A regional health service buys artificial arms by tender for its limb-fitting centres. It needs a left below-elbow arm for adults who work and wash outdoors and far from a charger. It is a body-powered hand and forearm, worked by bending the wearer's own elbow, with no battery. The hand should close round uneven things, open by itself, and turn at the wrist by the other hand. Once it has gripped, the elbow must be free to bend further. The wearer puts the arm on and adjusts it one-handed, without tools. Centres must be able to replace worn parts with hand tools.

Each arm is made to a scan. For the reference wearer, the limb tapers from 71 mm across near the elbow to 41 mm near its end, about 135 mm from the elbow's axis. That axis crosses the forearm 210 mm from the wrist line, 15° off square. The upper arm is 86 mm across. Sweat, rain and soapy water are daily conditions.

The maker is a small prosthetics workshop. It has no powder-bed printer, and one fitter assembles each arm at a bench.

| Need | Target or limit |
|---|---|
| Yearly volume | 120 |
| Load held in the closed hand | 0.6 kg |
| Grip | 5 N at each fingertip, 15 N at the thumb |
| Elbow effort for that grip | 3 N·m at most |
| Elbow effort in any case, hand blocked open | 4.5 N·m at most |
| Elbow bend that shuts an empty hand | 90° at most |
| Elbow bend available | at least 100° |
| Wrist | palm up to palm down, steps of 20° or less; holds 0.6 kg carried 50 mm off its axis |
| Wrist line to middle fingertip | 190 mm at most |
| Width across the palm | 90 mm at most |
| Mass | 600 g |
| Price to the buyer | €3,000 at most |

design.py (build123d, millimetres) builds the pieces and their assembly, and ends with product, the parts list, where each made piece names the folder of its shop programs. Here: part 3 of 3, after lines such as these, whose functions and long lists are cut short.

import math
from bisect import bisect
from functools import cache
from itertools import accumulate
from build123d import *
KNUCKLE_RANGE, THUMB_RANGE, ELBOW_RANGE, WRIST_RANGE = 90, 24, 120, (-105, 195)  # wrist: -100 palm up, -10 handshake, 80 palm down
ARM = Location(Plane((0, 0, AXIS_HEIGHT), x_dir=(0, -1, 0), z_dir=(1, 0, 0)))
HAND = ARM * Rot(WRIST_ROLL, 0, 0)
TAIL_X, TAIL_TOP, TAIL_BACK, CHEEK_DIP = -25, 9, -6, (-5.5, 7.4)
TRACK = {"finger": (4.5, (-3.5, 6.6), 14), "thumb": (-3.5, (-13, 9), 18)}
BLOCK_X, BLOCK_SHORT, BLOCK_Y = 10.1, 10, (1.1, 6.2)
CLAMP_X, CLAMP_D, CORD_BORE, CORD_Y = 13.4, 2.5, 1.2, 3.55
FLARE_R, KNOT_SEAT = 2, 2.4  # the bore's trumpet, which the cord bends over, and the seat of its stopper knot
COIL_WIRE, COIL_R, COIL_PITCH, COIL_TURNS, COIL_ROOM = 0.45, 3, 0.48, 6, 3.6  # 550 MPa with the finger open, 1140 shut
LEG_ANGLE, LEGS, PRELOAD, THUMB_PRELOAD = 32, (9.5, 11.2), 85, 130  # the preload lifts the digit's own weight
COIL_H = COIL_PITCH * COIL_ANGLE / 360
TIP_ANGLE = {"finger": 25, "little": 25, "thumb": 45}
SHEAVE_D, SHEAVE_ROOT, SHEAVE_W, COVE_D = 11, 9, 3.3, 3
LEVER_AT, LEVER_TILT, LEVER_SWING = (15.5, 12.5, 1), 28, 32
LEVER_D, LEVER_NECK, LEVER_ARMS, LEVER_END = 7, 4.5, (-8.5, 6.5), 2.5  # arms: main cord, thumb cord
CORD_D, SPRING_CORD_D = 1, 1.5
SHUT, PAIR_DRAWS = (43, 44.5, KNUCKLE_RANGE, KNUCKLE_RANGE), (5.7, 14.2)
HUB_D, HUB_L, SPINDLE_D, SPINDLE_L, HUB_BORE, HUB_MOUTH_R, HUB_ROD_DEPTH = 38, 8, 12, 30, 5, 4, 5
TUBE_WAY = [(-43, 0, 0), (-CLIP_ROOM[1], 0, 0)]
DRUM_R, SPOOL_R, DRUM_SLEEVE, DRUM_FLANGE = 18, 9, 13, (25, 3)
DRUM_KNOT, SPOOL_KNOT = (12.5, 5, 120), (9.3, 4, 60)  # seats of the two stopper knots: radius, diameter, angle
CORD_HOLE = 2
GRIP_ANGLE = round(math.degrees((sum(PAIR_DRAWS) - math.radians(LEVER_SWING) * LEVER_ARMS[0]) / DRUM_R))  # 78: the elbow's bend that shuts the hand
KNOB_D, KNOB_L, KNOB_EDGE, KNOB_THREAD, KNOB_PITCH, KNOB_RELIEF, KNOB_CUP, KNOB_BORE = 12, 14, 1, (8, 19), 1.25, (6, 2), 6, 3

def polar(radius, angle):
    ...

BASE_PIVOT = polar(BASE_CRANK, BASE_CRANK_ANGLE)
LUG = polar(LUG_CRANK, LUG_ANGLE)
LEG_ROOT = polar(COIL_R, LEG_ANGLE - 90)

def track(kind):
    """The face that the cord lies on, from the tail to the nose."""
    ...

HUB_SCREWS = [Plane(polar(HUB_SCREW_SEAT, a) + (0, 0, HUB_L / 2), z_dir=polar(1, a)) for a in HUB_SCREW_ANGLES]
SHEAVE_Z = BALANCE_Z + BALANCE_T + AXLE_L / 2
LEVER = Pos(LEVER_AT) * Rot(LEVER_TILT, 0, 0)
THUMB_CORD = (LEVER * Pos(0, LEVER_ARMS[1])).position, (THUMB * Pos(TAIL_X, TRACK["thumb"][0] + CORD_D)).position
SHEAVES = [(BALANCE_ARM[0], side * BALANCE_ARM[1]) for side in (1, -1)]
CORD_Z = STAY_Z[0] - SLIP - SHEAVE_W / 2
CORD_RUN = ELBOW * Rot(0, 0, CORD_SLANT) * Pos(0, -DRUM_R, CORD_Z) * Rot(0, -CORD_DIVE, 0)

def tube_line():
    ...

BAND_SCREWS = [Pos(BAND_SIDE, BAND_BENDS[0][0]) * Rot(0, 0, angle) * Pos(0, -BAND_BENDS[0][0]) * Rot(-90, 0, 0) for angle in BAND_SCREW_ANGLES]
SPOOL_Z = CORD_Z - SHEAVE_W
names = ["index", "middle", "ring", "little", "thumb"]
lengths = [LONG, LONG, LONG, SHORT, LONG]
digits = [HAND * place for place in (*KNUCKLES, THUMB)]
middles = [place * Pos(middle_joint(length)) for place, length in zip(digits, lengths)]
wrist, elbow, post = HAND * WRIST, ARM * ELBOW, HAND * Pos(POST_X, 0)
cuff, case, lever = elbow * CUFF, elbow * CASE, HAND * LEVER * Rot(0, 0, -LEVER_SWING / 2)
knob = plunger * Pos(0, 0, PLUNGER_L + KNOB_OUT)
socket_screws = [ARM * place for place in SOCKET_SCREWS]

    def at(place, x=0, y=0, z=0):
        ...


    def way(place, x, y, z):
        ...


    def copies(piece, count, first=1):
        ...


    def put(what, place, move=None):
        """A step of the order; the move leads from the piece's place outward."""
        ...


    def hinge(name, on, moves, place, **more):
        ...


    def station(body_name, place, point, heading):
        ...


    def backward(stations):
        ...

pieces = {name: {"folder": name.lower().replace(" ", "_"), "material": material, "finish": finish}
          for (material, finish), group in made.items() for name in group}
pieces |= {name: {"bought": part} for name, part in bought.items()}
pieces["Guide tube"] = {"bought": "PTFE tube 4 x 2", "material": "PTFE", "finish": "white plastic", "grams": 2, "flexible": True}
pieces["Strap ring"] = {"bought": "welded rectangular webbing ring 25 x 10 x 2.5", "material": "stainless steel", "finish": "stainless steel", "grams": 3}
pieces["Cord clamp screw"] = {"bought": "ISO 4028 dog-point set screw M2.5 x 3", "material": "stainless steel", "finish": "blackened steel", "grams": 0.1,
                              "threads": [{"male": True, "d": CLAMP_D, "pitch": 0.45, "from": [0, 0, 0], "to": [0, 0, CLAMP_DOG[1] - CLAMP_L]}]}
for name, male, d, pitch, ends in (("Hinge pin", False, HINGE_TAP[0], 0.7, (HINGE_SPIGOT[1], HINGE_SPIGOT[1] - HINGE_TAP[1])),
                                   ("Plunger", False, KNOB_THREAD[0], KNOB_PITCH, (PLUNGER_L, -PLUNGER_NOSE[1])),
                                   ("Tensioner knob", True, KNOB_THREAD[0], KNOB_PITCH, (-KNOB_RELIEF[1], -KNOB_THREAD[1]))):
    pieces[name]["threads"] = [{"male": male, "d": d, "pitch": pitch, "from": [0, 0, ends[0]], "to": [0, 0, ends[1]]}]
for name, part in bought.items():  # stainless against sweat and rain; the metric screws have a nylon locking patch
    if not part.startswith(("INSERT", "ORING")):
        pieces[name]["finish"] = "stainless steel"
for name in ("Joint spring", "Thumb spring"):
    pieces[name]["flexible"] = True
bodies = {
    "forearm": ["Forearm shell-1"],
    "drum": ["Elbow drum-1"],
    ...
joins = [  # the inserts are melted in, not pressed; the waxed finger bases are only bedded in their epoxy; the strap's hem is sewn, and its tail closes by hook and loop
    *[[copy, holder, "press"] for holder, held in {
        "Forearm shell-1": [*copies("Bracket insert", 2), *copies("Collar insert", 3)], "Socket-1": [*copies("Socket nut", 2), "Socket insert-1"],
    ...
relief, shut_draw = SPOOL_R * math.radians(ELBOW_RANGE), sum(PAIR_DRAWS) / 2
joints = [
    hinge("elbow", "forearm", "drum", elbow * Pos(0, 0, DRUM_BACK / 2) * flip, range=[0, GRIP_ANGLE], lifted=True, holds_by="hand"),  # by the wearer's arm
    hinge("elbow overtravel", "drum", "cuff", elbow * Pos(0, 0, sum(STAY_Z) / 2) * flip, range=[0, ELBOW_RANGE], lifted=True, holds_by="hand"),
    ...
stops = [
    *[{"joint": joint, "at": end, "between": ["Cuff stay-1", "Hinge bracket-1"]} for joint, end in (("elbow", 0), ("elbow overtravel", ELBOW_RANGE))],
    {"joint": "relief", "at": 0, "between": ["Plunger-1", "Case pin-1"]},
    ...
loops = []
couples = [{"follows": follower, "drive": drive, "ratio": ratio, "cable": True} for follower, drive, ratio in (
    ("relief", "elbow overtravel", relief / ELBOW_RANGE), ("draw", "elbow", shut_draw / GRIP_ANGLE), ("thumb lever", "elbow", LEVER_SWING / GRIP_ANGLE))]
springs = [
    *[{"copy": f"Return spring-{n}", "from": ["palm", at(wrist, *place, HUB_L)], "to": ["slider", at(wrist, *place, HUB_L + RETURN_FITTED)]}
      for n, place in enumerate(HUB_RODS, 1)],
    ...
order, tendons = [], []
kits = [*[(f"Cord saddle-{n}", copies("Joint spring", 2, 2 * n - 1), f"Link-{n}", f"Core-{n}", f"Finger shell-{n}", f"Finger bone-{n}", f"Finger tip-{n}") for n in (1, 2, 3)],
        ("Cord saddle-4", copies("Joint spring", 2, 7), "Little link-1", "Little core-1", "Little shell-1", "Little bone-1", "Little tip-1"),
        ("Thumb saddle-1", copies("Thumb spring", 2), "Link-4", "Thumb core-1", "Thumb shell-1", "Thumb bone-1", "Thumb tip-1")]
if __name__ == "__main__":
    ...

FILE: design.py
    for n, (name, place, middle, kit) in enumerate(zip(names, digits, middles, kits), 1):
        own_saddle, own_springs, own_link, own_core, own_shell, own_bone, own_tip = kit
        cheeks, dowels, clamps = (copies(piece, 2, 2 * n - 1) for piece in ("Knuckle cheek", "Base dowel", "Cord clamp screw"))
        first_pin, second_pin, anchor_pin, lug_pin = (f"{piece} pin-{n}" for piece in ("Knuckle", "Middle", "Anchor", "Lug"))
        inner, outer, bar, knuckle = f"{name} inner", f"{name} outer", f"{name} link", f"{name} knuckle"
        side, swing, kind = (-1, THUMB_RANGE, "thumb") if name == "thumb" else (1, KNUCKLE_RANGE, "finger")
        bodies["palm"] += [*cheeks, *dowels, own_saddle, own_springs[0], anchor_pin]
        bodies[inner] = [own_core, own_shell, first_pin, second_pin, own_springs[1], f"Shell screw-{n}", *clamps]
        bodies[outer] = [own_bone, own_tip, lug_pin]
        bodies[bar] = [own_link]
        joins += [[pin, plate, "press"] for pin in (*dowels, anchor_pin) for plate in cheeks]
        joins += [[first_pin, own_core, "press"], [second_pin, own_core, "press"], [lug_pin, own_bone, "press"]]
        joins += [[own_tip, own_bone, "snap"]]  # stretched over the bulb
        joints += [hinge(knuckle, "palm", inner, place, range=[0, swing]),
                   hinge(f"{name} end joint", inner, outer, middle),  # the link sets it: 82 degrees for 90 at the knuckle
                   hinge(bar, "palm", bar, place * Pos(BASE_PIVOT))]
        stops += [{"joint": knuckle, "at": end, "between": [own_core, anchor_pin]} for end in (0, swing)]
        loops += [{"between": [bar, outer], "at": at(middle * Pos(LUG)), "axis": way(place, 0, 0, 1)}]
        couples += [{"follows": knuckle, "drive": "thumb lever", "ratio": swing / LEVER_SWING, "cable": True} if name == "thumb" else
                    {"follows": knuckle, "drive": "draw", "ratio": SHUT[n - 1] / shut_draw, "cable": True}]
        springs += [{"copy": copy, "from": [fixed, at(pin, -LEGS[0], -COIL_R, -side * COIL_H / 2)],
                     "to": [moving, at(pin * Pos(LEG_ROOT + polar(LEGS[1], LEG_ANGLE)), z=side * COIL_H / 2)]}
                    for copy, pin, fixed, moving in zip(own_springs, (place, middle), ("palm", inner), (inner, outer))]
        crown = track(kind).edges().filter_by(GeomType.CIRCLE)[0]
        over = sorted(((crown @ t - crown.arc_center).normalized() for t in (0, 1)), key=lambda out: -out.X)
        tendons += [[*[station(inner, place, (x, CORD_Y), (-1, 0)) for x in (lengths[n - 1] - BLOCK_SHORT, BLOCK_X + FLARE_R)],
                     *[station("palm", place, tuple(crown.arc_center + out * (crown.radius + CORD_D / 2)), (-out.Y, out.X)) for out in over],
                     station("palm", place, tuple(over[1] * CORD_D / 2 + (TAIL_X, TRACK[kind][0])), (-over[1].Y, over[1].X))]]
        order += [
            {"group": f"{name} base", "steps": [
                put(cheeks[::side][0], place), put(dowels, place, (0, 0, 8 * side)), put(own_springs[0], place, (0, 0, 8 * side)),
                put(own_saddle, place, (0, 0, 8 * side)), put(cheeks[::side][1], place, (0, 0, 8 * side))]},
            {"group": f"{name} bone", "steps": [
                put(own_bone, place), put(own_springs[1], place, (0, 25, 0)), put(own_link, place, (-10, 10, 0)), put(lug_pin, place, (0, 0, 8))]},
            {"group": name, "steps": [
                put(own_core, place), put(f"@{name} bone", place, (40, 0, 0)), put(second_pin, place, (0, 0, -14 * side)),
                put(f"@{name} base", place, (-25, 0, 0)), put([first_pin, anchor_pin], place, (0, 0, 14)), put(own_shell, place, (85, 0, 0)),
                put(f"Shell screw-{n}", place, (0, 0, -10 * side)), put(own_tip, place, tuple(polar(35, TIP_ANGLE[kind])))]},
        ]

    def round_sheave(body_name, place, radius, angles):
        return [station(body_name, place * Rot(0, 0, angle), (radius, 0), (0, 1)) for angle in angles]

    sheave_r, neck_r = (SHEAVE_ROOT + CORD_D) / 2, (LEVER_NECK + CORD_D) / 2
    # Braided polyethylene cords, 1 mm for 1000 N and 1.5 mm for 2200 N. A grip of 5 N a fingertip takes 2.4 N m at the elbow: 265 N in the
    # spring's cord, 130 N in the main cord, 50 N in a finger's and 125 N in the thumb's. The relief spring caps all of these at 1.6 times as much.
    # There is no electric part: the wearer's elbow is the only source of power.
    cables = [
        {"d": SPRING_CORD_D, "finish": "white plastic", "through": [
            station("plunger", knob, (0, 0, KNOB_L - CORD_HOLE), (0, 0, -1)), station("cuff", case, (0, 0, 0), (0, 0, -1)),
            *round_sheave("drum", elbow * Pos(0, 0, SPOOL_Z), SPOOL_R, (-70, 0, SPOOL_KNOT[2]))]},
        {"d": CORD_D, "finish": "white plastic", "through": [
            *round_sheave("drum", elbow * Pos(0, 0, CORD_Z), DRUM_R, (DRUM_KNOT[2], 190, 260)), station("forearm", ARM * CORD_RUN, (0, 0), (1, 0)),
            *[station("forearm", ARM, tuple(edge @ 0), tuple(edge % 0)) for edge in tube_line().order_edges()],
            station("forearm", ARM, TUBE_WAY[-1], (1, 0, 0)), station("palm", HAND, (HUB_L - HUB_MOUTH_R, -1.5, -1), (20, -1.5, -1)),
            *round_sheave("slider", post * Pos(0, 0, SHEAVE_Z), sheave_r, (-90, 0, 90)), station("thumb lever", lever, (neck_r, LEVER_ARMS[0]), (-1, 0))]},
        *[{"d": CORD_D, "finish": "black plastic", "through": [
            *tendons[2 * k], *round_sheave("slider", post * Pos(*place, SHEAVE_Z), sheave_r, (90, 180, 270)),
            *backward(tendons[2 * k + 1])]} for k, place in enumerate(SHEAVES)],
        {"d": CORD_D, "finish": "black plastic", "through": [
            *tendons[4], ["thumb lever", at(lever, neck_r, LEVER_ARMS[1], 1), way(HAND, *(THUMB_CORD[0] - THUMB_CORD[1]).normalized())]]},
    ]

    order += [
        {"group": "balance", "steps": [
            put("Balance plate-1", HAND), put([*copies("Sheave axle", 2), *copies("Keeper pin", 3)], HAND, (0, 0, 8)),
            put(copies("Balance sheave", 3), HAND, (0, 0, 8)), put("Balance plate-2", HAND, (0, 0, 8)), put("Post-1", HAND, (0, 0, 18)),
            put("Slider-1", HAND, (0, 0, -12))]},
        {"group": "hand", "steps": [
            put("Palm-1", HAND), {"put": ["Thumb lever-1"], "path": [way(HAND * LEVER, 0, -15, 0), way(HAND, -25, 0, 0)]}, put("Lever pin-1", lever, (0, 0, -30)),
            put("Palm panel-1", HAND, (0, 0, 40)), put(copies("Panel screw", 2), HAND, (0, 0, -40)),
            *[put(f"@{name}", place, (35, 0, 0)) for name, place in zip(names, digits)], put("Thumb screw-1", digits[4], (0, 0, 30)),
            *[put(what, HAND, (0, 0, -40)) for what in ("Retaining plate-1", copies("Plate screw", 3))],
            {"put": ["@balance"], "path": [way(HAND, -5, 0, 0), way(HAND, 0, 0, -40)]},
            put(copies("Guide rod", 2), HAND, (-60, 0, 0)), put(copies("Return spring", 2), HAND, (-40, 0, 0))]},
        {"group": "hub", "steps": [
            put("Wrist hub-1", wrist), put(["Wrist stop pin-1", "Index dowel-1"], wrist, (0, 0, -40)), put("Index plate-1", wrist, (0, 0, -35))]},
        {"group": "wrist", "steps": [
            put("Collar-1", wrist), *[put(what, wrist, (0, 0, 35)) for what in ("Wrist bush-1", copies("Detent spring", 3), copies("Detent ball", 3), "@hub")],
            put("Thrust washer-1", wrist, (0, 0, -10)), put("Wrist clip-1", wrist, (-40, 0, 0))]},
        {"group": "band", "steps": [put("Strap ring-1", cuff), {"put": ["Strap-1"], "in_place": "threaded"}, put("Cuff band-1", cuff, (0, 0, 35))]},
        {"group": "plunger", "steps": [put("Plunger-1", case), put("Knob brake-1", case, (0, 0, 8))]},
        {"group": "cuff", "steps": [
            put("Cuff stay-1", cuff), *[put(f"Band insert-{n}", cuff * place, (0, 0, 10)) for n, place in enumerate(BAND_SCREWS, 1)],
            put("Spring can-1", case, (0, 0, 95)),
            put("Relief spring-1", case, (0, 0, 90)), put("@plunger", case, (0, 0, 25)), put(copies("Case pin", 2), elbow, (0, 0, -25)),
            put("Tensioner knob-1", case, (0, 0, 30)), put("@band", cuff, (0, 40, 0)),
            *[put(f"Band screw-{n}", cuff * place, (0, 0, 15)) for n, place in enumerate(BAND_SCREWS, 1)], put("Cuff pad-1", cuff, (0, 0, 35)),
            put("Elbow drum-1", elbow, (0, 0, -25)), put("Hinge pin-1", elbow, (0, 0, -25)),
            put("Hinge plate-1", elbow, (0, 0, 10)), put("Hinge screw-1", elbow, (0, 0, 15))]},
        {"group": "socket", "steps": [put("Socket-1", ARM), put("Socket insert-1", socket_screws[2], (0, 0, 10))]},
        {"group": "cover", "steps": [put("Back cover-1", HAND), put("Cover insert-1", HAND, (0, 0, 15))]},
        put("Forearm shell-1", ARM), put(copies("Collar insert", 3), wrist, (0, 0, 15)), put(copies("Bracket insert", 2), elbow, (0, 0, -25)),
        {"put": ["Guide tube-1"], "in_place": "threaded"},
        put("@socket", ARM, (-140, 0, 0)), *[put(f"Socket nut-{n}", place, (0, 0, -10)) for n, place in enumerate(socket_screws[:2], 1)],
        *[put(f"{piece}-{n}", place, (0, 0, 12)) for n, place in enumerate(socket_screws, 1) for piece in ("Cup washer", "Socket screw")],
        put("@cuff", elbow, (0, 0, -25)), put("Hinge bracket-1", elbow, (0, 30, 0)), put(copies("Bracket screw", 2), elbow, (0, 0, -25)),
        put("@wrist", wrist, (0, 0, 15)), put(copies("Collar screw", 3), wrist, (0, 0, 45)), put("@hand", wrist, (0, 0, 15)),
        # The cords are strung and knotted here, with the back of the hand open; their clamp screws follow
        *[put(copies("Cord clamp screw", 2, 2 * n - 1), place, (0, 8, 0)) for n, place in enumerate(digits, 1)],
        put("@cover", HAND, (0, 0, -30)), put("Cover screw-1", HAND, (0, 0, 30)),
        *[put(f"Wrist screw-{n}", wrist * seat.location, (0, 0, 14)) for n, seat in enumerate(HUB_SCREWS, 1)],
    ]

    product = {
        "name": "Body-powered below-elbow prosthetic arm",
        "yearly": 120,  # each is sized to its wearer
        "pieces": pieces, "bodies": bodies, "joins": joins, "joints": joints, "stops": stops, "loops": loops,
        "couples": couples, "springs": springs, "cables": cables, "order": order,
        "followers": [{"joint": "wrist click", "between": ["Detent ball-1", "Index plate-1"], "toward": -1}],
        "drives": [],
        "tools": [{"on": "Palm-1", "at": at(HAND, 72, 0, 30), "payload_kg": 0.6}],
        "stands": False, "mounted": ["Socket-1"],  # worn on the limb
        "show": [{"move": {"elbow": GRIP_ANGLE}, "seconds": 1.1}, {"move": {"elbow overtravel": ELBOW_RANGE - GRIP_ANGLE}, "seconds": 0.6},
                 {"move": {"elbow overtravel": 0}, "seconds": 0.5}, {"move": {"elbow": 0}, "seconds": 0.8}, {"move": {"wrist": 75}, "seconds": 0.9},
                 {"move": {"elbow": GRIP_ANGLE}, "seconds": 1}, {"move": {"elbow": 0}, "seconds": 0.7}, {"move": {"wrist": 0}, "seconds": 0.8}],
        "carries": [{"on": ["Finger shell-1", "Finger shell-2", "Finger shell-3", "Little shell-1"], "newtons": 6}],
        "spec": {
            "grams": 600,
            "work": [{"drive": "elbow", "by": "arm", "out": "draw", "travel": shut_draw, "newtons": 220},  # 5 N at each fingertip
                     {"drive": "elbow", "by": "arm", "out": "thumb knuckle", "travel": THUMB_RANGE, "newtons": 750}],  # 15 N at the thumb
        },
    }
